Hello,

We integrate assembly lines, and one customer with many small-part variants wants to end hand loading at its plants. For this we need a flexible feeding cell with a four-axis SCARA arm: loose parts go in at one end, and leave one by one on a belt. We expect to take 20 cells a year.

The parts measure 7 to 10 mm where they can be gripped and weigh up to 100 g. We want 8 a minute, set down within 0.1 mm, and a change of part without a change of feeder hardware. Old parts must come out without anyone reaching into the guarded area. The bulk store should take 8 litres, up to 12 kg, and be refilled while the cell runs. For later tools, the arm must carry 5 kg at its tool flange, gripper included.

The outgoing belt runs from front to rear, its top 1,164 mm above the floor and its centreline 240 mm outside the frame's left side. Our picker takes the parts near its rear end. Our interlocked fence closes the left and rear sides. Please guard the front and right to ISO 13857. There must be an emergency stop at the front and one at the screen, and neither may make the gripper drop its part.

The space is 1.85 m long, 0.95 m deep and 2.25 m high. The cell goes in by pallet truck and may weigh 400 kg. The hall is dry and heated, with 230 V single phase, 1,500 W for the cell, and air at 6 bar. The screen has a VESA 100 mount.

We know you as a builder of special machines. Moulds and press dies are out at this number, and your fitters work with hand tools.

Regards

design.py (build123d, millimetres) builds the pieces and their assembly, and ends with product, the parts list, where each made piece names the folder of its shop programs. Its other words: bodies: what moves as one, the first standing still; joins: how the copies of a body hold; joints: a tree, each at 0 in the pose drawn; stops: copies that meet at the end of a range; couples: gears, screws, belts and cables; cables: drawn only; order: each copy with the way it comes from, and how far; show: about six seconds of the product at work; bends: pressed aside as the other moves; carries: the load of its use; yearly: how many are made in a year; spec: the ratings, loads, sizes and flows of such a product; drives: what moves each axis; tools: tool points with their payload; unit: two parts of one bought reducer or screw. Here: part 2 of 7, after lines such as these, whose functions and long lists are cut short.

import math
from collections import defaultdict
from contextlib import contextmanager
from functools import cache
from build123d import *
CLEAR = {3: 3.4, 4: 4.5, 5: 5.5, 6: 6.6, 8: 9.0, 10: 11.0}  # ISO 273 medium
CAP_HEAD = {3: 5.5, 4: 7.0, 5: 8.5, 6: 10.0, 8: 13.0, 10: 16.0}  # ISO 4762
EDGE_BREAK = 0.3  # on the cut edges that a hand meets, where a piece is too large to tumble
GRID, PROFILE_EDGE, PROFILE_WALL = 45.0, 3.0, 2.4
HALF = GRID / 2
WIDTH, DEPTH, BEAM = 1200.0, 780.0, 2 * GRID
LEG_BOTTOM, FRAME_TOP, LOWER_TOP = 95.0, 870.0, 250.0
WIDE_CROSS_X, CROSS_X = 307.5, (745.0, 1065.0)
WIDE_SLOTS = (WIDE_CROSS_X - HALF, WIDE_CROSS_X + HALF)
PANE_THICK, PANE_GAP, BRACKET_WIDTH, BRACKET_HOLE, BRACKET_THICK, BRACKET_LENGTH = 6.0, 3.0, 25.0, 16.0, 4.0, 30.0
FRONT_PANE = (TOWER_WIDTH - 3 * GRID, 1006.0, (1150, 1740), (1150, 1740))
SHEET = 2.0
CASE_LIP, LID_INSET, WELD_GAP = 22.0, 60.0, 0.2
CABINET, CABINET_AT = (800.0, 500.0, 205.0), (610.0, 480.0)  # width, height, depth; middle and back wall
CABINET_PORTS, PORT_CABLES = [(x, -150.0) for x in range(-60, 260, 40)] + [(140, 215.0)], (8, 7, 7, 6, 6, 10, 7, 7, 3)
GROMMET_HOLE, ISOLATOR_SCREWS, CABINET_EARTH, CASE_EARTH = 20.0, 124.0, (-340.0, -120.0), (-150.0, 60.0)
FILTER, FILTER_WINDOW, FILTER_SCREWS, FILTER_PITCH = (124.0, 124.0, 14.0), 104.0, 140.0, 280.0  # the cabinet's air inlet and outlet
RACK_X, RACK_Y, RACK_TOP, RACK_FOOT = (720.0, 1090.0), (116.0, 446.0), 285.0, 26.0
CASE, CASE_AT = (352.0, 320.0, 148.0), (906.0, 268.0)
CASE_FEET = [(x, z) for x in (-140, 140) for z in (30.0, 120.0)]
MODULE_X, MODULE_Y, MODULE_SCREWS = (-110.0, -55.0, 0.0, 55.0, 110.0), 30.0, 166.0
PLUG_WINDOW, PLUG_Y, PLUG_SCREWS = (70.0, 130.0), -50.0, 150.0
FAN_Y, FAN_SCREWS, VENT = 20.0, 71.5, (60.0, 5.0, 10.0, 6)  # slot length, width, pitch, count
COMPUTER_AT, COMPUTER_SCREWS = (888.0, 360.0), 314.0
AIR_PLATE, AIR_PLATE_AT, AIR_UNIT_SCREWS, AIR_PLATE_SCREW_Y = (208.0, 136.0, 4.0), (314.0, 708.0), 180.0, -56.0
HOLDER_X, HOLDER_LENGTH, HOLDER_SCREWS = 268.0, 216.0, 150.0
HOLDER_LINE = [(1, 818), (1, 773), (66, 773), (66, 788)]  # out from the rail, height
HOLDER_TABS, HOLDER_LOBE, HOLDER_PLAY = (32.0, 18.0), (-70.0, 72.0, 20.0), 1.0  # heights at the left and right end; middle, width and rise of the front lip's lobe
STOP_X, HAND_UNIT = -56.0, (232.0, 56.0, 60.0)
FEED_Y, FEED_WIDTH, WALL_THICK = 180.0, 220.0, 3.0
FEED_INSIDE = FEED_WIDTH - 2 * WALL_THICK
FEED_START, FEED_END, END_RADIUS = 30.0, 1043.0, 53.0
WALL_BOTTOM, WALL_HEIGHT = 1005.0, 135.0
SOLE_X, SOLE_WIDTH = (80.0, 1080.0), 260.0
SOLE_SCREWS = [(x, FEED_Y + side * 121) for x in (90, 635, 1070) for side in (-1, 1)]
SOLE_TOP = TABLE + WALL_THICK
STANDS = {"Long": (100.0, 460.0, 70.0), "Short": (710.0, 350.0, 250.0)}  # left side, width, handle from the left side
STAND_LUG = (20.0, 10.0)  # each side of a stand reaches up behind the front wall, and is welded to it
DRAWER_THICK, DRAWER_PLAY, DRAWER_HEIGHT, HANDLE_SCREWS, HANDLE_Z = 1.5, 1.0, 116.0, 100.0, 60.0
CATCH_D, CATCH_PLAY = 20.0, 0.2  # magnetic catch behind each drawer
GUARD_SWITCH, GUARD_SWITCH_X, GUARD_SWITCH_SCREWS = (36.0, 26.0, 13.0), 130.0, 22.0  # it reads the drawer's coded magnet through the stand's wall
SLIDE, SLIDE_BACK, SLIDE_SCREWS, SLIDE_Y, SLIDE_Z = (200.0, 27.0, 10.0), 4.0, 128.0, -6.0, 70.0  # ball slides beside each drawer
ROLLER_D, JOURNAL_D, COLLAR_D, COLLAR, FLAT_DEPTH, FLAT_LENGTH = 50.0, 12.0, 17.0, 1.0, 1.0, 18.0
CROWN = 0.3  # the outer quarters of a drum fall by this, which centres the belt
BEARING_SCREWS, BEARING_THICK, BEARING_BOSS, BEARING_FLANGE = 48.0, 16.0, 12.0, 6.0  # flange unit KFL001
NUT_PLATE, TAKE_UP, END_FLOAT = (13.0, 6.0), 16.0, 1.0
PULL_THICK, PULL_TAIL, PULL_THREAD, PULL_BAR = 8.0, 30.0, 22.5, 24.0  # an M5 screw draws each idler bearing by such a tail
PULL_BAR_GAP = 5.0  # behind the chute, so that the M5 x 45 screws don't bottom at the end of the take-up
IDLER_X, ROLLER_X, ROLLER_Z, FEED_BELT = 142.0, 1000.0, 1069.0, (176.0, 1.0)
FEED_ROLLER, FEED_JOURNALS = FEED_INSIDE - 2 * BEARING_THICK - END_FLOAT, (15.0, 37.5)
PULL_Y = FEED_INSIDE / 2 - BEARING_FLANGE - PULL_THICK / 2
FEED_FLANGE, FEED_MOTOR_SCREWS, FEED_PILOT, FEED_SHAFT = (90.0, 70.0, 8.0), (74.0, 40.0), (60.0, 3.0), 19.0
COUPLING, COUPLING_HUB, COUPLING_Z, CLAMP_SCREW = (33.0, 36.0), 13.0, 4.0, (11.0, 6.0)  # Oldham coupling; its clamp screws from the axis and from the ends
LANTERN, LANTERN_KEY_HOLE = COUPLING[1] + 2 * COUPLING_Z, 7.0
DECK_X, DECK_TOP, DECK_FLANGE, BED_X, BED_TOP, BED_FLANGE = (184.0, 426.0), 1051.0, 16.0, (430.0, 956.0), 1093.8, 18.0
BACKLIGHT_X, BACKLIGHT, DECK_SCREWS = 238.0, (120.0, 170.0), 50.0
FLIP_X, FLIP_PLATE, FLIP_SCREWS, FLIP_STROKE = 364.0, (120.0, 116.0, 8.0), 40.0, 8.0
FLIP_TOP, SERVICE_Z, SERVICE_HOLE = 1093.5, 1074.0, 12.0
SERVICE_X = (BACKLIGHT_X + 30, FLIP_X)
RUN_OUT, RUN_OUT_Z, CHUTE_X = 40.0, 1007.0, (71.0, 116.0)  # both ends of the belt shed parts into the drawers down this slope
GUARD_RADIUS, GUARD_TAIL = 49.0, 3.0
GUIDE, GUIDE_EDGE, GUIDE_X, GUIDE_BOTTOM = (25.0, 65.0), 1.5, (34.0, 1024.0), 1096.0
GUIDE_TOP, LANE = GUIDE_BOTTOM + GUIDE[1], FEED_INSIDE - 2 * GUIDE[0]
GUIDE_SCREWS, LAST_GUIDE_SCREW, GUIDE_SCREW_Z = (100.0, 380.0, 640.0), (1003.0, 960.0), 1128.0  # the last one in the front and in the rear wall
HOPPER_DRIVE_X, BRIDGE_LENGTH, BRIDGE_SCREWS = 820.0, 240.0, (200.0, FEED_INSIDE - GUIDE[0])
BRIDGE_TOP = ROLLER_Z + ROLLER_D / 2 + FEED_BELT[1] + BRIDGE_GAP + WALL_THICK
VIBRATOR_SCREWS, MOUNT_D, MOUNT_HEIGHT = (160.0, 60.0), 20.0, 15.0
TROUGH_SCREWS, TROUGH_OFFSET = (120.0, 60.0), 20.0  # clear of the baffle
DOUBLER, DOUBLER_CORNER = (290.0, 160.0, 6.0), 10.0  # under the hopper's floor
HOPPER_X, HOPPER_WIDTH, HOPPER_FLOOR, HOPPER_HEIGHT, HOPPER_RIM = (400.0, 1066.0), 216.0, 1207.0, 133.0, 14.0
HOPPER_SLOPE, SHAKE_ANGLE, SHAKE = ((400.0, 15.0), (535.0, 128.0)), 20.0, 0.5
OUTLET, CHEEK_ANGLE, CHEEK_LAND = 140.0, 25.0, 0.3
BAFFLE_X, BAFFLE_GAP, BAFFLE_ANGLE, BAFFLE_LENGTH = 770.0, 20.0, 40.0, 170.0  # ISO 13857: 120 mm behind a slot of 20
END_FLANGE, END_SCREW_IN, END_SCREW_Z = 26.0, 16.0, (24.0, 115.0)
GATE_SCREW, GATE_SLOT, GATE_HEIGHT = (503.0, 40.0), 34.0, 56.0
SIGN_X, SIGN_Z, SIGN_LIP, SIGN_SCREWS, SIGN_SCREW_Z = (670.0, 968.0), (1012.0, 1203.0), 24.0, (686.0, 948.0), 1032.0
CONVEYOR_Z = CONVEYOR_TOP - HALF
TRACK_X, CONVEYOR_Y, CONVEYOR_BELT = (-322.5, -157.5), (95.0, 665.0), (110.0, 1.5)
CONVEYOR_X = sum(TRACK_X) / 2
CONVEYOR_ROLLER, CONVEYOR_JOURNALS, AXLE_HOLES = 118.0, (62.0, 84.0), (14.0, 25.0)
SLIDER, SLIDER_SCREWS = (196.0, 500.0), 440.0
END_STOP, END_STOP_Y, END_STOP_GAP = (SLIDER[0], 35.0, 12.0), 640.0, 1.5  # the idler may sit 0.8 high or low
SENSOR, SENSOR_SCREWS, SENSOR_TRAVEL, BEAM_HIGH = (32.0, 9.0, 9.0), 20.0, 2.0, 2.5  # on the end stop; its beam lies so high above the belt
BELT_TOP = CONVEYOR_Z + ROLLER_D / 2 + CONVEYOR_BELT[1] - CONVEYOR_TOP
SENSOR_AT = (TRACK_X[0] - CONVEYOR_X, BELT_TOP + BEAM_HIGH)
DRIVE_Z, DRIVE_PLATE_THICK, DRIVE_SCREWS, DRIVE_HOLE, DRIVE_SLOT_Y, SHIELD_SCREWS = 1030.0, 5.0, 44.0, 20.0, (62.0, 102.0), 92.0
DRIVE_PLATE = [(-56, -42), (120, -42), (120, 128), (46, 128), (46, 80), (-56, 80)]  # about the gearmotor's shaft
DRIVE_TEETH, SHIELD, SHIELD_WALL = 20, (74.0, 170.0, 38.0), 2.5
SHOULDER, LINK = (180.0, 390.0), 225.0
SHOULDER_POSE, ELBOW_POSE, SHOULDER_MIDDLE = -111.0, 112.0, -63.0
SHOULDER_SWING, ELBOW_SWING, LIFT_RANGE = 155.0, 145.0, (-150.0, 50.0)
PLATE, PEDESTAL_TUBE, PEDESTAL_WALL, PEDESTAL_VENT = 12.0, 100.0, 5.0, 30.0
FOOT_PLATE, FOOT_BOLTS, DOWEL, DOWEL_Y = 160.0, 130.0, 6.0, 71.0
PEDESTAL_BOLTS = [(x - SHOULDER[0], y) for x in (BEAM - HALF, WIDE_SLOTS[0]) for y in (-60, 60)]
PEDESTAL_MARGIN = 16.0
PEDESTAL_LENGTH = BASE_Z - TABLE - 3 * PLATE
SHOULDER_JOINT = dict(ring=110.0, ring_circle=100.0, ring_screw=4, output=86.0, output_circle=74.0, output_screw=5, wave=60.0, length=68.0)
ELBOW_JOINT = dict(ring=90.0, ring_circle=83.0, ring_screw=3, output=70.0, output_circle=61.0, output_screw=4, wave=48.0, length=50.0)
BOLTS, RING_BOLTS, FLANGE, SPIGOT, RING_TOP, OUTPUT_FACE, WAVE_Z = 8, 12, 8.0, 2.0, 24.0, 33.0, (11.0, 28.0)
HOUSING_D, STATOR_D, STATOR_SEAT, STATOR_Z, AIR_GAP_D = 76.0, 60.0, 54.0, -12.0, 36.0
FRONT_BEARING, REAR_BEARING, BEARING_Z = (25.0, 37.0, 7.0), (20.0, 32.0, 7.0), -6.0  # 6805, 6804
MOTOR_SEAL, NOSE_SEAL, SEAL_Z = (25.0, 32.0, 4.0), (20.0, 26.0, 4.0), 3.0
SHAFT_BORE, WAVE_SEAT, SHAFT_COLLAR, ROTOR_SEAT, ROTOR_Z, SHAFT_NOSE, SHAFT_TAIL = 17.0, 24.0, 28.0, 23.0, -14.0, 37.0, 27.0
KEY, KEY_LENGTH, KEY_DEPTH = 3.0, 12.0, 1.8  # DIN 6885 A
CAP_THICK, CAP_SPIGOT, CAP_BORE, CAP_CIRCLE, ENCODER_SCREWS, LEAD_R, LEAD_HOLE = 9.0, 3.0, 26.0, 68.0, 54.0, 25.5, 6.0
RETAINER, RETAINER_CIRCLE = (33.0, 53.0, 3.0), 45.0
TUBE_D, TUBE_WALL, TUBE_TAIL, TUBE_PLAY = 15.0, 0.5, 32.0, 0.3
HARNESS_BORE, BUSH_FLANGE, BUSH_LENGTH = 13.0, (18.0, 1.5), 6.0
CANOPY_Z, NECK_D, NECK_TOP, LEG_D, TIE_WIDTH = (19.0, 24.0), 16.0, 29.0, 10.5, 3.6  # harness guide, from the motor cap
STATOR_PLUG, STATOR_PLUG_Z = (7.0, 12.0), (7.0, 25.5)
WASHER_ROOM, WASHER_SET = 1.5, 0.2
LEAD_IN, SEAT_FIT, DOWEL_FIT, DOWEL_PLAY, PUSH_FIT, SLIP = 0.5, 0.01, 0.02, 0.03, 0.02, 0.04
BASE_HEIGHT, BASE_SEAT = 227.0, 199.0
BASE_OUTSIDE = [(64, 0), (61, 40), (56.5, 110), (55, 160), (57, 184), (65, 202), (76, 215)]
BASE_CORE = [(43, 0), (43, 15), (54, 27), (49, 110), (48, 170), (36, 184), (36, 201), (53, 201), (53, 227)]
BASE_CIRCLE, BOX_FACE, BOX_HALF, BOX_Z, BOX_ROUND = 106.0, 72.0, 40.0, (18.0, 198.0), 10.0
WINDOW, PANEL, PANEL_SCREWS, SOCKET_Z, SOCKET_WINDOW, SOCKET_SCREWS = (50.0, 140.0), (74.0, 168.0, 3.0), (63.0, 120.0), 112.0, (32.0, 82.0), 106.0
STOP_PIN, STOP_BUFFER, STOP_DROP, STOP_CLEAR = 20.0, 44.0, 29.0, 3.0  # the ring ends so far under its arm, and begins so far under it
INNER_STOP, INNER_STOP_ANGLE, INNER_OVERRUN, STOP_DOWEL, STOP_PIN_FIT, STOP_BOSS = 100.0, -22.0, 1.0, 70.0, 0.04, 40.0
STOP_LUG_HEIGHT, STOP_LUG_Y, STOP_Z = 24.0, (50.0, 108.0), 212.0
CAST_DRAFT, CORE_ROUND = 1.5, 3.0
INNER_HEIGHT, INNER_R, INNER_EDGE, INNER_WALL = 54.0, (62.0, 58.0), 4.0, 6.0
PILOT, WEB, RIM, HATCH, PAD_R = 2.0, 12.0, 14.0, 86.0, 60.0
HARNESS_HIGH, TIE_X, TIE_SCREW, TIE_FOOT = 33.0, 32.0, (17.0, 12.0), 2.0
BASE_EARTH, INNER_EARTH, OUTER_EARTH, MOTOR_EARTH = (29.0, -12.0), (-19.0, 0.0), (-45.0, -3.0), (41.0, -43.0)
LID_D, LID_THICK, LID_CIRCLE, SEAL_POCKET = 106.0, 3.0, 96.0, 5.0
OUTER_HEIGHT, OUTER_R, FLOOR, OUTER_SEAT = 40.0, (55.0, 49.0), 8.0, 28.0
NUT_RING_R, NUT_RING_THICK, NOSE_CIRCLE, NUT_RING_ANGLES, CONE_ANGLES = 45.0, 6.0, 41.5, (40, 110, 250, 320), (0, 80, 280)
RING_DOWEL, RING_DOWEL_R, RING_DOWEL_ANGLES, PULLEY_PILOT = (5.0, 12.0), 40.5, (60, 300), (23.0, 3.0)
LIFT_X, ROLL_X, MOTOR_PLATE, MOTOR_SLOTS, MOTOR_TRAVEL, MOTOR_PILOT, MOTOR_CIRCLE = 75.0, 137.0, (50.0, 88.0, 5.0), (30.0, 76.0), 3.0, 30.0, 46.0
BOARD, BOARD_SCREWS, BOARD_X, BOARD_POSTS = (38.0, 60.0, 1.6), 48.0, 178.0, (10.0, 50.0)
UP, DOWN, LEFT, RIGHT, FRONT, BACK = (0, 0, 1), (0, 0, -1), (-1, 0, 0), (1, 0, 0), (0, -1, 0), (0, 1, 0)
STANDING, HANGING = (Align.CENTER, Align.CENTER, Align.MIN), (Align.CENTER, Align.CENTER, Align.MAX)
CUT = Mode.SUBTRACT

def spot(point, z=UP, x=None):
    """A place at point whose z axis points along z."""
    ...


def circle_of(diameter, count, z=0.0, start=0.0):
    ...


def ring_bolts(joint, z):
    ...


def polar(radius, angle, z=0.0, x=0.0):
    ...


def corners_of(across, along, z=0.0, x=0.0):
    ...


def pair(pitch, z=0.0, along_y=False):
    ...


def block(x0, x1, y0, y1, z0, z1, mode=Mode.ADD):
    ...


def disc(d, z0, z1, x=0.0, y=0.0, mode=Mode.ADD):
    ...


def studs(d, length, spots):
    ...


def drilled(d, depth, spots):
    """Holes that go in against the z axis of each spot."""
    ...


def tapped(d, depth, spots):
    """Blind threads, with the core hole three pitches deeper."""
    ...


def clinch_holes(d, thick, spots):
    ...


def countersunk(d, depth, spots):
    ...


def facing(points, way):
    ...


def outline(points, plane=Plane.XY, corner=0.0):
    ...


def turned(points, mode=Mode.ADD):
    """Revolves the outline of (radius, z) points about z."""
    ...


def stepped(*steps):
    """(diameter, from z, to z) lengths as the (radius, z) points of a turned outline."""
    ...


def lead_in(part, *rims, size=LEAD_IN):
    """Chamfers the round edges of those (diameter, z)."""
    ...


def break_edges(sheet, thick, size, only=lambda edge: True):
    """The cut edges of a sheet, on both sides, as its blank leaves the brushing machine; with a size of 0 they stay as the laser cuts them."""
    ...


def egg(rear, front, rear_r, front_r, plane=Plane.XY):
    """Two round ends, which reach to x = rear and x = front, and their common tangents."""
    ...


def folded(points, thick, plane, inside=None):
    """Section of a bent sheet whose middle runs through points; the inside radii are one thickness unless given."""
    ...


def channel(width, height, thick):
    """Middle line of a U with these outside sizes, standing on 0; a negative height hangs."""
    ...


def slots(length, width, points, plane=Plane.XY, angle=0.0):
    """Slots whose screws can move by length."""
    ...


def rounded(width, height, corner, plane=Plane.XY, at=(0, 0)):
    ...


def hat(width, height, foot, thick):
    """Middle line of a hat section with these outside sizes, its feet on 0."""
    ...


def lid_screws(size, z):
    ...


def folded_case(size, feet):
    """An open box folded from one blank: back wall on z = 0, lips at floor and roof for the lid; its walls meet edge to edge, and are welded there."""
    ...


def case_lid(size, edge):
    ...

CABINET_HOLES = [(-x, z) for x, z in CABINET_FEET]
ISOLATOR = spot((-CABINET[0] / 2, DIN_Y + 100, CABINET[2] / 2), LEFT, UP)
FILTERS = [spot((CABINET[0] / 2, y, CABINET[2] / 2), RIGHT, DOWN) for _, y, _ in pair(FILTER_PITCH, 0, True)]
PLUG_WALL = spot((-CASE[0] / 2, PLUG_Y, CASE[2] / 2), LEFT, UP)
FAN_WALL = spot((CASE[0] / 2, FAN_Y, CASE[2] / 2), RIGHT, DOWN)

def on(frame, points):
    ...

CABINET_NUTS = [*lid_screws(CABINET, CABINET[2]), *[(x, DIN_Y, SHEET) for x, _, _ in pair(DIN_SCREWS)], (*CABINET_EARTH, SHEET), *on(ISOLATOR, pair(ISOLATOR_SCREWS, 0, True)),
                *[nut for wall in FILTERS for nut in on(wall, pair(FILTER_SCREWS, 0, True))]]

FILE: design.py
CASE_NUTS = [*lid_screws(CASE, CASE[2]), *on(PLUG_WALL, pair(PLUG_SCREWS, 0, True)), (*CASE_EARTH, SHEET),
             *[(x, MODULE_Y + y, SHEET) for x in MODULE_X for _, y, _ in pair(MODULE_SCREWS, 0, True)]]


def make_cabinet():
    with BuildPart() as cabinet:
        add(folded_case(CABINET, CABINET_HOLES))
        drilled(GROMMET_HOLE, SHEET, [(x, y, SHEET) for x, y in CABINET_PORTS] + [ISOLATOR])
        for wall in FILTERS:
            extrude(rounded(FILTER_WINDOW, FILTER_WINDOW, 2, Plane(wall)), -SHEET, mode=CUT)
        clinch_holes(4, SHEET, CABINET_NUTS)
    return cabinet.part


def make_cabinet_lid(edge=EDGE_BREAK):
    return case_lid(CABINET, edge)


def make_controller_case(edge=EDGE_BREAK):
    length, width, pitch, count = VENT
    louvres = [(0, (k - (count - 1) / 2) * pitch) for k in range(count)]
    with BuildPart() as case:
        add(folded_case(CASE, CASE_FEET))
        extrude(rounded(*PLUG_WINDOW, 2, Plane(PLUG_WALL)), -SHEET, mode=CUT)
        for wall in (FAN_WALL, PLUG_WALL * Pos(0, PLUG_WINDOW[1] + 10)):
            extrude(slots(length - width, width, louvres, Plane(wall)), -SHEET, mode=CUT)
        drilled(CLEAR[4], SHEET, on(FAN_WALL, corners_of(FAN_SCREWS, FAN_SCREWS)))
        clinch_holes(4, SHEET, CASE_NUTS)
        root = lambda p: SHEET / 2 < CASE[0] / 2 - abs(p.X) < 2 * SHEET and SHEET / 2 < CASE[1] / 2 - abs(p.Y) < 2 * SHEET  # of a corner's weld, which stays square
        break_edges(case, SHEET, edge, lambda e: e.length > CASE_LIP and not root(e.center()))
    return case.part


def make_controller_lid(edge=EDGE_BREAK):
    return case_lid(CASE, edge)


RACK_AT = (sum(RACK_X) / 2, sum(RACK_Y) / 2, LOWER_TOP)
RACK_FEET = [(x - RACK_AT[0], side * ((RACK_Y[1] - RACK_Y[0]) / 2 + RACK_FOOT - 12), SHEET) for x in CROSS_X for side in (-1, 1)]
RACK_NUTS = [(x - RACK_AT[0], y - RACK_AT[1], RACK_TOP - LOWER_TOP)
             for x, y in [(CASE_AT[0] + x, CASE_AT[1] - z) for x, z in CASE_FEET] + [(COMPUTER_AT[0] + x, COMPUTER_AT[1]) for x, _, _ in pair(COMPUTER_SCREWS)]]


def make_controller_rack():
    height = RACK_TOP - LOWER_TOP
    with BuildPart() as rack:
        extrude(folded(hat(RACK_Y[1] - RACK_Y[0], height, RACK_FOOT, SHEET), SHEET, Plane.YZ), (RACK_X[1] - RACK_X[0]) / 2, both=True)
        drilled(CLEAR[5], SHEET, RACK_FEET)
        clinch_holes(4, SHEET, RACK_NUTS)
    return rack.part


AIR_PLATE_HOLES = [(x - AIR_PLATE_AT[0], AIR_PLATE_SCREW_Y, AIR_PLATE[2]) for x in WIDE_SLOTS]


def make_air_plate():
    with BuildPart() as plate:
        extrude(rounded(*AIR_PLATE[:2], 4), AIR_PLATE[2])
        drilled(CLEAR[5], AIR_PLATE[2], AIR_PLATE_HOLES)
        clinch_holes(4, AIR_PLATE[2], pair(AIR_UNIT_SCREWS, AIR_PLATE[2]))
    return plate.part


def make_hand_unit_holder():
    """z from the slot of the rail that it hangs on; its end tabs and the lobe of its lip keep the unit when the stop button is struck."""
    slot_z = FRAME_TOP - BEAM + HALF
    line = [(-y, z - slot_z) for y, z in HOLDER_LINE]
    (back, floor), (front, lip), (middle, width, rise) = line[1], line[3], HOLDER_LOBE
    end, (left, right) = HAND_UNIT[0] / 2 + HOLDER_PLAY + SHEET / 2, (floor + height - SHEET / 2 for height in HOLDER_TABS)
    with BuildPart() as holder:
        extrude(folded(line, SHEET, Plane.YZ), HOLDER_LENGTH / 2, both=True)
        tabs = folded([(-end, left), (-end, floor), (end, floor), (end, right)], SHEET, Plane.XZ.offset(-(back + front) / 2))
        extrude(tabs, (back - front) / 2 - 1.5 * SHEET, both=True)
        with BuildSketch(Plane.XZ.offset(-front)):
            with BuildLine():
                ThreePointArc((middle - width / 2, lip), (middle, lip + rise), (middle + width / 2, lip))
                Line((middle + width / 2, lip), (middle - width / 2, lip))
            make_face()
        extrude(amount=SHEET / 2, both=True)
        drilled(CLEAR[5], SHEET, facing(pair(HOLDER_SCREWS), BACK))
    return holder.part


# ================================================================ feeder: x as in the cell, y from its middle
DECK_HOLES = [(middle, y, 0) for middle in (BACKLIGHT_X, FLIP_X) for _, y, _ in pair(DECK_SCREWS, 0, True)]


def make_feeder_sole(edge=EDGE_BREAK):
    with BuildPart() as sole:
        extrude(rounded(SOLE_X[1] - SOLE_X[0], SOLE_WIDTH, 4, at=(sum(SOLE_X) / 2, 0)), WALL_THICK)
        drilled(CLEAR[6], WALL_THICK, [(x, y - FEED_Y, WALL_THICK) for x, y in SOLE_SCREWS])
        drilled(SERVICE_HOLE, WALL_THICK, facing(DECK_HOLES, DOWN))  # ways for the driver
        break_edges(sole, WALL_THICK, edge)
    return sole.part


def slide_holes(width, y, z, inward=False):
    """For the slides' screws, on two walls that lie this width apart."""
    return [spot((side * width / 2, y + dy, z), (-side if inward else side, 0, 0)) for _, dy, _ in pair(SLIDE_SCREWS, 0, True) for side in (-1, 1)]


GUARD_SWITCH_SEAT = spot((GUARD_SWITCH_X, 0, DRAWER_PLAY + HANDLE_Z), BACK, RIGHT)
GUARD_SWITCH_HOLES = on(GUARD_SWITCH_SEAT, facing(pair(GUARD_SWITCH_SCREWS, -WALL_THICK), DOWN))


def stand(width, edge):
    """Back wall on y = 0, open to the front for the drawer."""
    with BuildPart() as walls:
        extrude(folded(channel(width, -FEED_WIDTH, WALL_THICK), WALL_THICK, Plane.XY), WALL_BOTTOM - SOLE_TOP)
        with Locations(*[(x, WALL_THICK - FEED_WIDTH + STAND_LUG[0] / 2, WALL_BOTTOM - SOLE_TOP) for x, _, _ in pair(width - WALL_THICK)]):
            Box(WALL_THICK, *STAND_LUG, align=STANDING)
        drilled(CATCH_D + CATCH_PLAY, WALL_THICK, [spot((0, 0, DRAWER_PLAY + HANDLE_Z), BACK)])
        countersunk(3, WALL_THICK, GUARD_SWITCH_HOLES)
        drilled(CLEAR[4], WALL_THICK, slide_holes(width, SLIDE_Y - FEED_WIDTH / 2, DRAWER_PLAY + SLIDE_Z))
        break_edges(walls, WALL_THICK, edge)
    return walls.part


def make_long_stand(edge=EDGE_BREAK):
    return stand(STANDS["Long"][1], edge)


def make_short_stand(edge=EDGE_BREAK):
    return stand(STANDS["Short"][1], edge)


DRAWER_DEPTH = FEED_WIDTH - WALL_THICK


def handle_holes(size):
    _, width, handle = size
    return [(handle - width / 2 + x, -DRAWER_DEPTH / 2 + DRAWER_THICK, HANDLE_Z) for x, _, _ in pair(HANDLE_SCREWS)]


def drawer_width(size):
    return size[1] - 2 * (WALL_THICK + SLIDE[2])


def drawer_holes(size):
    return slide_holes(drawer_width(size) - 2 * DRAWER_THICK, SLIDE_Y + WALL_THICK / 2, SLIDE_Z, inward=True)


def drawer(size, edge):
    """Its front is wider than the tray, and covers the slides."""
    width, t, front = drawer_width(size), DRAWER_THICK, size[1] / 2 - WALL_THICK - DRAWER_PLAY
    with BuildPart() as tray:
        extrude(folded(channel(width, DRAWER_HEIGHT, t), t, Plane.XZ), DRAWER_DEPTH / 2 - 2 * t, both=True)
        extrude(folded(channel(DRAWER_DEPTH, DRAWER_HEIGHT, t), t, Plane.YZ), width / 2 - 2 * t, both=True)
        block(-front, front, -DRAWER_DEPTH / 2, t - DRAWER_DEPTH / 2, 2 * t, DRAWER_HEIGHT)
        drilled(CLEAR[4], t, drawer_holes(size))
        drilled(CLEAR[5], t, facing(handle_holes(size), BACK))
        drilled(CATCH_D + CATCH_PLAY, t, [spot((x, DRAWER_DEPTH / 2, HANDLE_Z), BACK) for x in (0, GUARD_SWITCH_X)])
        break_edges(tray, t, edge, lambda e: e.center().Z > DRAWER_HEIGHT - t or abs(e.center().X) > front - t)  # its rim and its front
    return tray.part


def make_long_drawer(edge=EDGE_BREAK):
    return drawer(STANDS["Long"], edge)


def make_short_drawer(edge=EDGE_BREAK):
    return drawer(STANDS["Short"], edge)


def feeder_wall(last_screw):
    """Lies flat, y from its lower edge; the idler's screws sit in slots."""
    axle = ROLLER_Z - WALL_BOTTOM
    with BuildPart() as wall:
        with BuildSketch():
            with BuildLine():
                Polyline((FEED_END, 2 * END_RADIUS), (FEED_END, WALL_HEIGHT), (FEED_START, WALL_HEIGHT), (FEED_START, 0), (FEED_END, 0))
                ThreePointArc((FEED_END, 0), (FEED_END + END_RADIUS, END_RADIUS), (FEED_END, 2 * END_RADIUS))
            make_face()
        extrude(amount=WALL_THICK)
        drilled(CLEAR[6], WALL_THICK, [(x, GUIDE_SCREW_Z - WALL_BOTTOM, WALL_THICK) for x in (*GUIDE_SCREWS, last_screw)])
        extrude(slots(TAKE_UP, CLEAR[6], [(IDLER_X + x, axle) for x, _, _ in pair(BEARING_SCREWS)]), WALL_THICK, mode=CUT)
        drilled(CLEAR[6], WALL_THICK, [(ROLLER_X + x, axle, WALL_THICK) for x, _, _ in pair(BEARING_SCREWS)])
    return wall.part


SIGN_NUTS = [(x, SIGN_SCREW_Z - WALL_BOTTOM, WALL_THICK) for x in SIGN_SCREWS]
MOTOR_NUTS = [spot((ROLLER_X + x, ROLLER_Z - WALL_BOTTOM + y, 0), DOWN) for x, y, _ in corners_of(*FEED_MOTOR_SCREWS)]


def make_front_wall(edge=EDGE_BREAK):
    with BuildPart() as wall:
        add(feeder_wall(LAST_GUIDE_SCREW[0]))
        clinch_holes(5, WALL_THICK, SIGN_NUTS)
        break_edges(wall, WALL_THICK, edge)
    return wall.part


def make_rear_wall(edge=EDGE_BREAK):
    """The drive roller drops into the open slot"""
    axle, way = ROLLER_Z - WALL_BOTTOM, JOURNAL_D + 2
    with BuildPart() as wall:
        add(feeder_wall(LAST_GUIDE_SCREW[1]))
        extrude(slots(WALL_HEIGHT, way, [(ROLLER_X, axle + WALL_HEIGHT / 2)], angle=90), WALL_THICK, mode=CUT)
        clinch_holes(5, WALL_THICK, MOTOR_NUTS)
        drilled(SERVICE_HOLE, WALL_THICK, [(x, SERVICE_Z - WALL_BOTTOM, WALL_THICK) for x in SERVICE_X])
        break_edges(wall, WALL_THICK, edge)
    return wall.part


def make_feeder_deck():
    """Carries the backlight and the flip cylinder inside the belt"""
    with BuildPart() as deck:
        extrude(folded(channel(FEED_INSIDE, DECK_FLANGE, SHEET), SHEET, Plane.YZ.offset(DECK_X[0])), DECK_X[1] - DECK_X[0])
        drilled(CLEAR[4], SHEET, facing(DECK_HOLES, DOWN))
    return deck.part


def make_feeder_bed():
    """The belt slides on it"""
    with BuildPart() as bed:
        extrude(folded(channel(FEED_INSIDE, -BED_FLANGE, SHEET), SHEET, Plane.YZ.offset(BED_X[0])), BED_X[1] - BED_X[0])
    return bed.part


def run_out(width):
    """The height at which a run-out of this width begins."""
    return RUN_OUT_Z + width * math.tan(math.radians(RUN_OUT))


BEHIND_CHUTE = spot((CHUTE_X[0] - SHEET / 2, 0, ROLLER_Z - WALL_BOTTOM), LEFT, BACK)
PULL_BAR_SEAT = BEHIND_CHUTE * Pos(0, 0, PULL_BAR_GAP)


def make_pull_bar():
    """Spans the walls behind the chute, and bears the idler's pull screws"""
    with BuildPart() as bar:
        Box(FEED_INSIDE, PULL_BAR, PULL_THICK, align=STANDING)
        drilled(CLEAR[5], PULL_THICK, pair(2 * PULL_Y, PULL_THICK))
    return bar.part


def make_return_chute():
    """Its upright closes the lane between the guides"""
    start, end = CHUTE_X
    line = [(start, WALL_BOTTOM + WALL_HEIGHT), (start, run_out(end - start)), (end, RUN_OUT_Z)]
    with BuildPart() as chute:
        extrude(folded([(x, z - WALL_BOTTOM) for x, z in line], SHEET, Plane.XZ), FEED_INSIDE / 2, both=True)
        with Locations(*[(start, y, GUIDE_BOTTOM - WALL_BOTTOM - 0.5) for _, y, _ in pair(FEED_INSIDE, 0, True)]):
            Box(2 * SHEET, 2 * GUIDE[0] + 1, GUIDE[1], align=STANDING, mode=CUT)
        drilled(CLEAR[5], SHEET, on(BEHIND_CHUTE, pair(2 * PULL_Y)))
    return chute.part


def make_roller_guard():
    """About the middle of the walls' round ends."""
    r, middle = GUARD_RADIUS + SHEET / 2, WALL_BOTTOM + END_RADIUS
    line = [(-GUARD_TAIL, r), (r, r), (r, run_out(r) - middle), (0, RUN_OUT_Z - middle)]
    with BuildPart() as guard:
        extrude(folded(line, SHEET, Plane.XZ, [GUARD_RADIUS, SHEET]), FEED_INSIDE / 2, both=True)
    return guard.part


def make_guard_sill():
    """Closes the gap between the front pane and the feeder, above the drawer"""
    pane_back = HALF - BRACKET_WIDTH / 2 - FEED_Y
    with BuildPart() as sill:
        block(GRID + PANE_GAP, GRID + FRONT_PANE[0] - PANE_GAP, pane_back + SHEET, -FEED_WIDTH / 2, 0, WALL_THICK)
    return sill.part


@cache
def make_belt_guide():
    """z from its lower edge; the belt rises against its round edge when the flip plate strikes."""
    thick, height = GUIDE
    with BuildPart() as guide:
        extrude(rounded(thick, height, GUIDE_EDGE, Plane.YZ.offset(GUIDE_X[0]), (0, height / 2)), GUIDE_X[1] - GUIDE_X[0])
        drilled(6, thick, [spot((x, thick / 2, GUIDE_SCREW_Z - GUIDE_BOTTOM), BACK) for x in GUIDE_SCREWS + LAST_GUIDE_SCREW])
        tapped(6, 14, [(HOPPER_DRIVE_X + x, 0, height) for x, _, _ in pair(BRIDGE_SCREWS[0])])
    return guide.part


def roller(length, journals, driven):
    """Crowned drum about z = 0 with a collar for each bearing; the longer journal of a drive roller has a flat."""
    drum, collar = length / 2 - COLLAR, length / 2
    low, high = -collar - journals[0], collar + journals[driven]
    journal, rim = JOURNAL_D - PUSH_FIT, ROLLER_D - 2 * CROWN
    with BuildPart() as body:
        turned([(0, low), *stepped((journal, low, -collar), (COLLAR_D, -collar, -drum), (rim, -drum), (ROLLER_D, -drum / 2, drum / 2), (rim, drum),
                                   (COLLAR_D, drum, collar), (journal, collar, high)), (0, high)])
        lead_in(body, (JOURNAL_D, low), (JOURNAL_D, high), (rim, -drum), (rim, drum))
        if driven:
            block(JOURNAL_D / 2 - FLAT_DEPTH, JOURNAL_D, -JOURNAL_D, JOURNAL_D, high - FLAT_LENGTH, high, CUT)
    return body.part


def make_feed_roller():
    return roller(FEED_ROLLER, FEED_JOURNALS, True)


def make_feed_idler():
    return roller(FEED_ROLLER, FEED_JOURNALS, False)


def nut_plate(thick):
    """Both nuts of a bearing in one bow, so that it is screwed up from outside the wall"""
    with BuildPart() as plate:
        with BuildSketch():
            with BuildLine() as bow:
                CenterArc((0, 0), BEARING_SCREWS / 2, 180, 180)
            SlotArc(bow.wire(), NUT_PLATE[0])
        extrude(amount=thick, dir=UP)
    return plate.part


@cache
def make_nut_plate():
    with BuildPart() as plate:
        add(nut_plate(NUT_PLATE[1]))
        drilled(6, NUT_PLATE[1], pair(BEARING_SCREWS, NUT_PLATE[1]))
    return plate.part


def pull_tail(x):
    """Runs from a bearing's screw at x toward -x, and takes the pull screw in its end."""
    block(x - PULL_TAIL, x, -NUT_PLATE[0] / 2, NUT_PLATE[0] / 2, 0, PULL_THICK)
    tapped(5, PULL_THREAD, [spot((x - PULL_TAIL, 0, PULL_THICK / 2), LEFT)])


@cache
def make_take_up_plate():
    with BuildPart() as plate:
        add(nut_plate(PULL_THICK))
        pull_tail(-BEARING_SCREWS / 2)
        drilled(6, PULL_THICK, pair(BEARING_SCREWS, PULL_THICK))
    return plate.part


def clamp_screws(y, z=0.0):
    return [spot((-CLAMP_SCREW[0], y, z + along), BACK) for along in (CLAMP_SCREW[1], COUPLING[1] - CLAMP_SCREW[1])]


def make_motor_lantern():
    """Stands the feed motor off the wall and encloses its coupling, whose screws a key reaches from above"""
    width, height, _ = FEED_FLANGE
    with BuildPart() as lantern:
        Box(width, height, LANTERN, align=STANDING)
        drilled(FEED_PILOT[0], LANTERN, [(0, 0, LANTERN)])
        lead_in(lantern, (FEED_PILOT[0], LANTERN))
        drilled(CLEAR[5], LANTERN, corners_of(*FEED_MOTOR_SCREWS, LANTERN))
        drilled(LANTERN_KEY_HOLE, height / 2, clamp_screws(height / 2, COUPLING_Z))
    return lantern.part


def make_flip_plate():
    with BuildPart() as plate:
        extrude(rounded(*FLIP_PLATE[:2], 8), FLIP_PLATE[2])
        countersunk(4, FLIP_PLATE[2], pair(FLIP_SCREWS, FLIP_PLATE[2]))
    return plate.part


def make_hopper_bridge():
    """Hangs between the guides, and closes the lane down to a slot; z from their top"""
    y, t = LANE / 2 - 5, WALL_THICK
    low, edge = BRIDGE_TOP - GUIDE_TOP - t / 2, FEED_WIDTH / 2 - 1
    with BuildPart() as bridge:
        extrude(folded([(-edge, t / 2), (-y, t / 2), (-y, low), (y, low), (y, t / 2), (edge, t / 2)], t, Plane.YZ), BRIDGE_LENGTH / 2, both=True)
        drilled(CLEAR[6], t, corners_of(*BRIDGE_SCREWS, t) + corners_of(*VIBRATOR_SCREWS, low + t / 2))
    return bridge.part


def make_hopper(edge=EDGE_BREAK):
    """z from its underside."""
    y, top, rim = (HOPPER_WIDTH - SHEET) / 2, HOPPER_HEIGHT - SHEET / 2, HOPPER_WIDTH / 2 + HOPPER_RIM
    (x0, z0), (x1, z1) = HOPPER_SLOPE
    with BuildPart() as hopper:
        section = [(-rim, top), (-y, top), (-y, SHEET / 2), (y, SHEET / 2), (y, top), (rim, top)]
        extrude(folded(section, SHEET, Plane.YZ.offset(HOPPER_X[0])), HOPPER_X[1] - HOPPER_X[0])
        extrude(outline([(x0, z0), (x1, z1), (x1, HOPPER_HEIGHT), (x0, HOPPER_HEIGHT)], Plane.XZ), rim, both=True, mode=CUT)
        extrude(slots(GATE_SLOT, CLEAR[4], [GATE_SCREW], Plane.XZ, 45), rim, both=True, mode=CUT)
        drilled(CLEAR[4], HOPPER_WIDTH, [spot((HOPPER_X[1] - END_SCREW_IN, HOPPER_WIDTH / 2, z), BACK) for z in END_SCREW_Z])
        drilled(CLEAR[6], SHEET, corners_of(*TROUGH_SCREWS, SHEET, HOPPER_DRIVE_X + TROUGH_OFFSET))
        break_edges(hopper, SHEET, edge)
    return hopper.part


def make_hopper_doubler():
    """Stiffens the hopper's floor over the vibrator, so that the whole trough shakes as one; z from its underside"""
    length, width, thick = DOUBLER
    with BuildPart() as doubler:
        extrude(rounded(length, width, DOUBLER_CORNER), thick)
        drilled(CLEAR[6], thick, corners_of(*TROUGH_SCREWS, thick, TROUGH_OFFSET))
    return doubler.part


def make_hopper_baffle():
    """Slopes from the side pane down to a slot that passes parts but no arm; x from its lower edge"""
    with BuildPart() as baffle:
        block(0, BAFFLE_LENGTH, SHEET - HOPPER_WIDTH / 2, HOPPER_WIDTH / 2 - SHEET, 0, SHEET)
    return baffle.part


CHEEK_SLOPE = math.tan(math.radians(CHEEK_ANGLE))
CHEEK_LENGTH = (HOPPER_WIDTH / 2 - SHEET - OUTLET / 2) / math.sin(math.radians(CHEEK_ANGLE))  # to where its face would meet the hopper's side


def hopper_cheek(side):
    """Leads parts from the hopper's side into the lane. Its face lies on z = 0, x from the lip, y from the floor; its back is scarfed to the side"""
    (x0, z0), (x1, z1) = HOPPER_SLOPE
    end, scarf = CHEEK_LENGTH - CHEEK_LAND / CHEEK_SLOPE, CHEEK_LENGTH - SHEET / CHEEK_SLOPE
    low, rise = z0 - SHEET, (z1 - z0) / (x1 - x0) * math.cos(math.radians(CHEEK_ANGLE))
    with BuildPart() as cheek:
        extrude(outline([(1, 0), (scarf - 2 * SHEET, 0), (end, 2 * SHEET), (end, low + rise * end), (1, low + rise)]), SHEET, dir=(0, 0, -side))
        extrude(outline([(CHEEK_LENGTH, 0), (scarf, -side * SHEET), (CHEEK_LENGTH, -side * SHEET)], Plane.XZ), HOPPER_HEIGHT, both=True, mode=CUT)
    return cheek.part


def make_front_cheek():
    return hopper_cheek(-1)


def make_rear_cheek():
    return hopper_cheek(1)


def insert_nuts(heights):
    return [spot((-END_SCREW_IN, side * (HOPPER_WIDTH / 2 - SHEET), z), (0, side, 0)) for z in heights for side in (-1, 1)]


def hopper_insert(low, high, screws):
    """A cross wall on x = 0 whose flanges lie inside the hopper's sides."""
    inside = HOPPER_WIDTH - 2 * SHEET
    with BuildPart() as wall:
        extrude(folded([(x, y) for y, x in channel(inside, -END_FLANGE, SHEET)], SHEET, Plane.XY.offset(low)), high - low)
        clinch_holes(4, SHEET, insert_nuts(screws))
    return wall.part


def make_hopper_end():
    return hopper_insert(2 * SHEET, HOPPER_HEIGHT, END_SCREW_Z)


def make_hopper_gate():
    return hopper_insert(-12, GATE_HEIGHT - 12, [0])


def make_sign(edge=EDGE_BREAK):
    """Back on y = 0, z from its lower edge."""
    top = SIGN_Z[1] - SIGN_Z[0] - SHEET / 2
    with BuildPart() as sign:
        extrude(folded([(-SHEET / 2, 0), (-SHEET / 2, top), (SIGN_LIP, top)], SHEET, Plane.YZ.offset(SIGN_X[0])), SIGN_X[1] - SIGN_X[0])
        drilled(CLEAR[5], SHEET, [spot((x, 0, SIGN_SCREW_Z - SIGN_Z[0]), BACK) for x in SIGN_SCREWS])
        break_edges(sign, SHEET, edge)
    return sign.part


# ================================================================ conveyor
def make_conveyor_roller():
    return roller(CONVEYOR_ROLLER, CONVEYOR_JOURNALS, True)


def make_conveyor_idler():
    return roller(CONVEYOR_ROLLER, CONVEYOR_JOURNALS, False)


def make_slider_bed(edge=EDGE_BREAK):
    with BuildPart() as bed:
        extrude(rounded(*SLIDER, 4), SHEET)
        drilled(CLEAR[5], SHEET, corners_of(TRACK_X[1] - TRACK_X[0], SLIDER_SCREWS, SHEET))
        break_edges(bed, SHEET, edge)
    return bed.part


@cache
def make_take_up_link():
    """Lies under the rear screw of an idler bearing"""
    with BuildPart() as link:
        disc(NUT_PLATE[0], 0, PULL_THICK)
        pull_tail(0)
        drilled(CLEAR[6], PULL_THICK, [(0, 0, PULL_THICK)])
    return link.part


END_STOP_HOLES = [spot((x - CONVEYOR_X, END_STOP[1], -END_STOP[2] / 2), BACK) for x in TRACK_X]
SENSOR_HOLES = on(Pos(*SENSOR_AT), pair(SENSOR_SCREWS))


def make_end_stop():
    """Bridges the belt, and holds each part until the line takes it. Its face lies on z = 0, y from the rails' top"""
    width, height, thick = END_STOP
    gap, under = CONVEYOR_ROLLER / 2 + 1, BELT_TOP + END_STOP_GAP
    with BuildPart() as stop:
        extrude(rounded(width, height, 2, at=(0, height / 2)), -thick)
        extrude(rounded(2 * gap, 2 * under, 1), -thick, mode=CUT)
        drilled(CLEAR[5], height, END_STOP_HOLES)
        drilled(3, thick, SENSOR_HOLES)
    return stop.part

def make_drive_plate():
    t = DRIVE_PLATE_THICK
    with BuildPart() as plate:
        extrude(outline(DRIVE_PLATE, corner=4), t)
        drilled(DRIVE_HOLE, t, [(0, 0, t)])
        drilled(CLEAR[5], t, corners_of(DRIVE_SCREWS, DRIVE_SCREWS, t))
        extrude(slots(MOTOR_TRAVEL, CLEAR[5], [(x, CONVEYOR_Z - DRIVE_Z) for x in DRIVE_SLOT_Y], angle=90), t, mode=CUT)  # tension the toothed belt
        drilled(4, t, pair(SHIELD_SCREWS, t))
    return plate.part


def make_belt_shield():
    """About the gearmotor's shaft, on the drive plate."""
    width, length, height = SHIELD
    middle = (0, (CONVEYOR_Z - DRIVE_Z) / 2)
    with BuildPart() as shield:
        extrude(rounded(width, length, 12, at=middle), height)
        extrude(rounded(SHIELD_SCREWS + 14, 16, 6), 5)
        extrude(rounded(width - 2 * SHIELD_WALL, length - 2 * SHIELD_WALL, 12 - SHIELD_WALL, at=middle), height - SHIELD_WALL, mode=CUT)
        drilled(CLEAR[4], 5, pair(SHIELD_SCREWS, 5))
    return shield.part


# ================================================================ pedestal and base
def make_pedestal_foot():
    (x0, _), (x1, _) = PEDESTAL_BOLTS[0], PEDESTAL_BOLTS[-1]
    with BuildPart() as foot:
        extrude(rounded(x1 - x0 + 2 * PEDESTAL_MARGIN, FOOT_PLATE - 8, 8, at=((x0 + x1) / 2, 0)), PLATE)
        drilled(CLEAR[8], PLATE, [(x, y, PLATE) for x, y in PEDESTAL_BOLTS])
        drilled(PEDESTAL_VENT, PLATE, [(0, 0, PLATE)])
    return foot.part


def make_pedestal_tube():
    with BuildPart() as tube:
        extrude(rounded(PEDESTAL_TUBE, PEDESTAL_TUBE, 2 * PEDESTAL_WALL), PEDESTAL_LENGTH)
        extrude(rounded(PEDESTAL_TUBE - 2 * PEDESTAL_WALL, PEDESTAL_TUBE - 2 * PEDESTAL_WALL, PEDESTAL_WALL), PEDESTAL_LENGTH, mode=CUT)
    return tube.part


def make_pedestal_head():
    with BuildPart() as head:
        extrude(rounded(FOOT_PLATE, FOOT_PLATE, 8), PLATE)
        drilled(10, PLATE, corners_of(FOOT_BOLTS, FOOT_BOLTS, PLATE))
        for d, place in zip((DOWEL - DOWEL_FIT, DOWEL + DOWEL_PLAY), pair(2 * DOWEL_Y, PLATE, True)):
            drilled(d, PLATE, [place])
        drilled(PEDESTAL_VENT, PLATE, [(0, 0, PLATE)])
    return head.part


def make_base_plate():
    with BuildPart() as plate:
        extrude(rounded(FOOT_PLATE, FOOT_PLATE, 8), PLATE)
        drilled(CLEAR[10], PLATE, corners_of(FOOT_BOLTS, FOOT_BOLTS, PLATE))
        drilled(DOWEL + DOWEL_PLAY, PLATE, pair(2 * DOWEL_Y, PLATE, True))
        countersunk(8, PLATE, facing(circle_of(BASE_CIRCLE, 6, start=30), DOWN))
        drilled(3, PLATE, pair(BOARD_SCREWS, PLATE, True))
        drilled(4, PLATE, [(*BASE_EARTH, PLATE)])
    return plate.part


BOX_MIDDLE = sum(BOX_Z) / 2
PANEL_FACE = spot((BOX_FACE, 0, BOX_MIDDLE), RIGHT, BACK)


def lug_flank(side):
    """x of the stop lug's flank at its root: the ring meets the drafted flank a little past that end of the shoulder's range."""
    x, y, _ = polar(INNER_STOP, SHOULDER_MIDDLE + side * (SHOULDER_SWING + INNER_OVERRUN) + INNER_STOP_ANGLE)
    return round(x - side * (STOP_BUFFER / 2 - (y - STOP_LUG_Y[0]) * math.tan(math.radians(CAST_DRAFT))), 1)


STOP_LUG, STOP_LUG_X = (lug_flank(1) - lug_flank(-1), STOP_LUG_HEIGHT), (lug_flank(1) + lug_flank(-1)) / 2


@cache
def base_body():
    """The base's outside as cast: a waisted column, the connector box and the stop lug, drafted from the plane y = 0."""
    rim = BASE_OUTSIDE[-1][0]
    with BuildPart() as body:
        with BuildSketch(Plane.XZ):
            with BuildLine():
                Spline(*BASE_OUTSIDE)
                Polyline(BASE_OUTSIDE[-1], (rim, BASE_HEIGHT), (0, BASE_HEIGHT), (0, 0), BASE_OUTSIDE[0])
            make_face()
        revolve(axis=Axis.Z)
        lean, (low, high) = BOX_HALF * math.tan(math.radians(CAST_DRAFT)), BOX_Z
        with BuildSketch(Plane.YZ) as box:
            Polygon((-BOX_HALF, low + lean), (0, low), (BOX_HALF, low + lean), (BOX_HALF, high - lean), (0, high), (-BOX_HALF, high - lean), align=None)
            fillet([v for v in box.vertices() if abs(v.X) > 1], BOX_ROUND)
        extrude(amount=BOX_FACE)
        column = body.faces().filter_by(GeomType.REVOLUTION)
        fillet([e for e in column.edges() if e.center().X > 0 and low - 1 < e.center().Z < high + 1 and e.bounding_box().size.Y > 1], CORE_ROUND)
        fillet(body.edges().sort_by_distance((0, rim, BASE_OUTSIDE[-1][1]))[0], CORE_ROUND)
        root = Plane((STOP_LUG_X, STOP_LUG_Y[0], STOP_Z), LEFT, BACK)
        extrude(rounded(*STOP_LUG, CORE_ROUND, root), STOP_LUG_Y[1] - STOP_LUG_Y[0], dir=BACK, taper=CAST_DRAFT)
        fillet(body.edges(Select.NEW), 2)
    return body.part


def base_core(beyond=0.0):
    """Half section of the cored room, with round corners"""
    (foot, _), *points, (rim, _) = BASE_CORE
    with BuildSketch(Plane.XZ) as section:
        add(outline([(0, -beyond), (foot, -beyond), *points, (rim, BASE_HEIGHT + beyond), (0, BASE_HEIGHT + beyond)]))
        fillet([v for v in section.vertices() if 0 < v.Y < BASE_HEIGHT], CORE_ROUND)
    return section.sketch


def make_base():
    joint = SHOULDER_JOINT
    with BuildPart() as base:
        add(base_body())
        revolve(base_core(), Axis.Z, mode=CUT)
        extrude(rounded(*WINDOW, 10, Plane(PANEL_FACE)), -BOX_FACE + 20, mode=CUT)
        drilled(joint["ring"] + 0.4, BASE_HEIGHT - BASE_SEAT, [(0, 0, BASE_HEIGHT)])
        drilled(HOUSING_D, BASE_HEIGHT - BASE_CORE[4][1], [(0, 0, BASE_HEIGHT)])
        lead_in(base, (HOUSING_D, BASE_SEAT))
        tapped(joint["ring_screw"], 13, ring_bolts(joint, BASE_SEAT))
        tapped(8, 14, facing(circle_of(BASE_CIRCLE, 6, start=30), DOWN))
        tapped(4, 9, on(PANEL_FACE, corners_of(*PANEL_SCREWS)))
    return base.part


PANEL_NUTS = [(0, SOCKET_Z - BOX_MIDDLE + y, PANEL[2]) for _, y, _ in pair(SOCKET_SCREWS, 0, True)]


def make_connector_panel():
    t = PANEL[2]
    with BuildPart() as panel:
        extrude(rounded(*PANEL[:2], 8), t)
        extrude(rounded(*SOCKET_WINDOW, 2, at=(0, SOCKET_Z - BOX_MIDDLE)), t, mode=CUT)
        drilled(CLEAR[4], t, corners_of(*PANEL_SCREWS, t))
        clinch_holes(4, t, PANEL_NUTS)
    return panel.part


@cache
def make_junction_board():
    with BuildPart() as board:
        extrude(rounded(*BOARD[:2], 2), BOARD[2])
        drilled(3.2, BOARD[2], pair(BOARD_SCREWS, BOARD[2], True))
    return board.part


# ================================================================ joint cartridges
def motor_housing(joint):
    rear, top, seat = -joint["length"], FLANGE + SPIGOT, BEARING_Z + FRONT_BEARING[2]
    pilot = joint["wave"] + 1 - SLIP
    with BuildPart() as housing:
        turned(stepped((HOUSING_D - SLIP, rear, 0), (joint["ring"], 0, FLANGE), (pilot, FLANGE, top),
                       (MOTOR_SEAL[1], top, seat), (FRONT_BEARING[1] - SEAT_FIT, seat, BEARING_Z), (STATOR_SEAT, BEARING_Z, STATOR_Z), (STATOR_D, STATOR_Z, rear)))
        lead_in(housing, (HOUSING_D, rear), (STATOR_D, rear), (FRONT_BEARING[1], BEARING_Z), (pilot, top), (MOTOR_SEAL[1], top))
        drilled(CLEAR[joint["ring_screw"]], FLANGE, ring_bolts(joint, FLANGE))
        tapped(3, 9, facing(circle_of(CAP_CIRCLE, 4, rear, 45), DOWN))
        tapped(3, 6.5, facing(circle_of(RETAINER_CIRCLE, 4, BEARING_Z, 45), DOWN))
    return housing.part


@cache
def make_bearing_retainer():
    """Holds the front bearing's outer ring against the wave generator's thrust."""
    bore, outside, thick = RETAINER
    with BuildPart() as retainer:
        disc(outside, 0, thick)
        drilled(bore, thick, [(0, 0, thick)])
        drilled(CLEAR[3], thick, circle_of(RETAINER_CIRCLE, 4, thick, 45))
    return retainer.part


def make_shoulder_housing():
    return motor_housing(SHOULDER_JOINT)


def make_elbow_housing():
    return motor_housing(ELBOW_JOINT)


KEY_Z, SEAL_TRACK = sum(WAVE_Z) / 2, MOTOR_SEAL[0] - SLIP  # the front bearing slips over the seal's track


def rotor_shaft(joint):
    rear, tail, track = -joint["length"] + CAP_SPIGOT, -joint["length"] - SHAFT_TAIL, BEARING_Z + FRONT_BEARING[2]
    with BuildPart() as shaft:
        turned(stepped((REAR_BEARING[0] + SEAT_FIT, tail, rear), (ROTOR_SEAT - SLIP, rear, ROTOR_Z), (SHAFT_COLLAR, ROTOR_Z, BEARING_Z),
                       (FRONT_BEARING[0] + SEAT_FIT, BEARING_Z, track), (SEAL_TRACK, track, WAVE_Z[0]), (WAVE_SEAT - SLIP, *WAVE_Z),
                       (NOSE_SEAL[0], WAVE_Z[1], SHAFT_NOSE), (SHAFT_BORE, SHAFT_NOSE, tail)))
        lead_in(shaft, (SEAL_TRACK, WAVE_Z[0]), size=0.3)
        lead_in(shaft, (REAR_BEARING[0], tail), (NOSE_SEAL[0], SHAFT_NOSE), (WAVE_SEAT, WAVE_Z[1]), (ROTOR_SEAT, rear))
        extrude(slots(KEY_LENGTH - KEY, KEY, [(0, KEY_Z)], Plane.YZ.offset(WAVE_SEAT / 2 - KEY_DEPTH), 90), KEY, mode=CUT)
    return shaft.part


def make_shoulder_shaft():
    return rotor_shaft(SHOULDER_JOINT)


def make_elbow_shaft():
    return rotor_shaft(ELBOW_JOINT)


@cache
def make_motor_cap():
    """The rear bearing floats in it on a wave washer; z from the housing's rear face."""
    seat = CAP_SPIGOT - REAR_BEARING[2] - WASHER_ROOM
    with BuildPart() as cap:
        turned(stepped((HOUSING_D - 1, -CAP_THICK, 0), (STATOR_D - SLIP, 0, CAP_SPIGOT), (REAR_BEARING[1] + PUSH_FIT, CAP_SPIGOT, seat), (CAP_BORE, seat, -CAP_THICK)))
        lead_in(cap, (STATOR_D, CAP_SPIGOT), (REAR_BEARING[1], CAP_SPIGOT), (HOUSING_D - 1, -CAP_THICK))
        drilled(CLEAR[3], CAP_THICK, facing(circle_of(CAP_CIRCLE, 4, -CAP_THICK, 45), DOWN))
        drilled(LEAD_HOLE, CAP_THICK + CAP_SPIGOT, [(LEAD_R, 0, CAP_SPIGOT)])
        tapped(3, 7, facing(pair(ENCODER_SCREWS, -CAP_THICK, True), DOWN))
    return cap.part


def cable_tube(joint):
    """Keeps the harness off the spinning shaft; z from its end in the inner arm."""
    with BuildPart() as tube:
        disc(TUBE_D, 0, OUTPUT_FACE + WEB + joint["length"] + TUBE_TAIL)
        disc(TUBE_D - 2 * TUBE_WALL, 0, OUTPUT_FACE + WEB + joint["length"] + TUBE_TAIL, mode=CUT)
    return tube.part


@cache
def make_harness_guide():
    """Stands on the encoder's ears and covers its hub. It bears the cable tube's free end and the stator's plug; a tie draws its slit neck onto the harness."""
    (low, high), reach = CANOPY_Z, LEAD_R + STATOR_PLUG[0]
    canopy, legs = Plane.XY.offset(low), pair(ENCODER_SCREWS, high, True)
    with BuildPart() as guide:
        disc(2 * TUBE_D, low, high)
        extrude(slots(ENCODER_SCREWS, LEG_D, [(0, 0)], canopy, 90), high - low)
        extrude(rounded(reach, STATOR_PLUG[1] + 7, 3, canopy, (reach / 2, 0)), high - low)
        studs(LEG_D, low - ENCODER_EAR, pair(ENCODER_SCREWS, ENCODER_EAR, True))
        disc(NECK_D, high, NECK_TOP)
        disc(HARNESS_BORE, low, NECK_TOP, mode=CUT)
        disc(TUBE_D + TUBE_PLAY, low, TUBE_TAIL - CAP_THICK + TUBE_PLAY, mode=CUT)
        lead_in(guide, (TUBE_D + TUBE_PLAY, low), (HARNESS_BORE, NECK_TOP))
        block(-NECK_D, NECK_D, -2, 2, high, NECK_TOP, CUT)
        extrude(rounded(*STATOR_PLUG, 0.5, canopy, (LEAD_R, 0)), high - low, mode=CUT)
        drilled(CLEAR[3], high, legs)
        drilled(CAP_HEAD[3] + 1, high - 2 * ENCODER_EAR, legs)
    return guide.part


def make_shoulder_tube():
    return cable_tube(SHOULDER_JOINT)


def make_elbow_tube():
    return cable_tube(ELBOW_JOINT)


# ================================================================ inner arm
# Each end seen from its reducer: z points from the joint's face through the arm to the hatch
INNER_ENDS = [(SHOULDER_JOINT, Location()), (ELBOW_JOINT, spot((LINK, 0, INNER_HEIGHT), DOWN, LEFT))]


STOP_PIN_AT, STOP_PIN_DEPTH = polar(INNER_STOP, INNER_STOP_ANGLE), STOP_DOWEL - STOP_DROP


def link_section(radii, z, inset=0.0):
    rear, front = radii[0] - inset, radii[1] - inset
    return egg(-rear, LINK + front, rear, front, Plane.XY.offset(z))


def draft_over(height):
    return height * math.tan(math.radians(CAST_DRAFT))


@cache
def inner_arm_body():
    """The outside as cast, drafted both ways from its middle."""
    middle = INNER_HEIGHT / 2
    with BuildPart() as body:
        extrude(link_section(INNER_R, middle), middle, taper=CAST_DRAFT)
        extrude(link_section(INNER_R, middle), middle, dir=DOWN, taper=CAST_DRAFT)
        fillet(body.edges().group_by(Axis.Z)[0] + body.edges().group_by(Axis.Z)[-1], INNER_EDGE)
    return body.part


def core_slab(section, height):
    with BuildPart() as slab:
        extrude(section, height, dir=UP)
        fillet(slab.edges().group_by(Axis.Z)[0] + slab.edges().group_by(Axis.Z)[-1], CORE_ROUND)
    return slab.part


def round_the_boss(z):
    """The core's section, less the boss of the stop pin."""
    with BuildSketch(Plane.XY.offset(z)) as notched:
        add(link_section(INNER_R, 0, INNER_WALL + 1))
        with Locations(STOP_PIN_AT):
            Circle(STOP_BOSS / 2, mode=CUT)
        fillet([v for v in notched.vertices() if abs((Vector(v) - Vector(STOP_PIN_AT)).length - STOP_BOSS / 2) < 0.01 and v.Y < STOP_PIN_AT[1] - 1], CORE_ROUND + 1)
    return notched.sketch


@cache
def inner_arm_room():
    """The cored room, with a web for each reducer, a rim for each lid and a boss for the stop pin"""
    web, beyond_boss = PILOT + WEB, STOP_PIN_AT[0] + STOP_BOSS / 2 + CORE_ROUND

    def pocket(start, z):
        half = [(x, INNER_R[0] - (INNER_R[0] - INNER_R[1]) * x / LINK - INNER_WALL - 2 * CORE_ROUND) for x in (start, LINK - PAD_R)]
        return outline(half + [(x, -y) for x, y in half[::-1]], Plane.XY.offset(z), 10)

    with BuildPart() as room:
        add(core_slab(round_the_boss(web), INNER_HEIGHT - 2 * web))
        add(core_slab(pocket(beyond_boss, INNER_WALL), INNER_HEIGHT / 2 - INNER_WALL))
        add(core_slab(pocket(beyond_boss, INNER_HEIGHT / 2), INNER_HEIGHT / 2 - INNER_WALL))
    return room.part


def make_inner_arm():
    with BuildPart() as arm:
        add(inner_arm_body())
        add(inner_arm_room(), mode=CUT)
        for joint, end in INNER_ENDS:
            face, hatch = on(end, [spot((0, 0, 0), DOWN)]), on(end, [(0, 0, INNER_HEIGHT)])
            drilled(joint["output"], PILOT, face)
            drilled(NOSE_SEAL[1], PILOT + SEAL_POCKET, face)
            drilled(TUBE_D + 0.03, PILOT + WEB, face)
            drilled(CLEAR[joint["output_screw"]], WEB, on(end, circle_of(joint["output_circle"], BOLTS, PILOT + WEB, 22.5)))
            drilled(LID_D + 1, LID_THICK, hatch)
            drilled(HATCH, RIM, hatch)
            tapped(3, 8, on(end, circle_of(LID_CIRCLE, 4, INNER_HEIGHT - LID_THICK, 45)))
            tapped(3, 7, on(end, [(*TIE_SCREW, PILOT + WEB)]))
            tapped(4, 7.5, on(end, [(*INNER_EARTH, PILOT + WEB)]))
        drilled(STOP_PIN - STOP_PIN_FIT, STOP_PIN_DEPTH, [spot(STOP_PIN_AT, DOWN)])
        lead_in(arm, (STOP_PIN, 0), (SHOULDER_JOINT["output"], 0), (ELBOW_JOINT["output"], INNER_HEIGHT), (NOSE_SEAL[1], PILOT), (NOSE_SEAL[1], INNER_HEIGHT - PILOT))
    return arm.part


@cache
def make_hatch_lid():
    with BuildPart() as lid:
        disc(LID_D, 0, LID_THICK)
        countersunk(3, LID_THICK, circle_of(LID_CIRCLE, 4, LID_THICK, 45))
    return lid.part


# ================================================================ outer arm
MOTOR_SCREWS = {x: corners_of(*MOTOR_SLOTS, OUTER_HEIGHT, x) for x in (LIFT_X, ROLL_X)}


def round_the_quill(angles, z):
    return [polar(NOSE_CIRCLE, angle, z, LINK) for angle in angles]


def ring_dowels(z, x=0.0):
    """They bring the screw nut into line with the spline nut."""
    return [polar(RING_DOWEL_R, angle, z, x) for angle in RING_DOWEL_ANGLES]
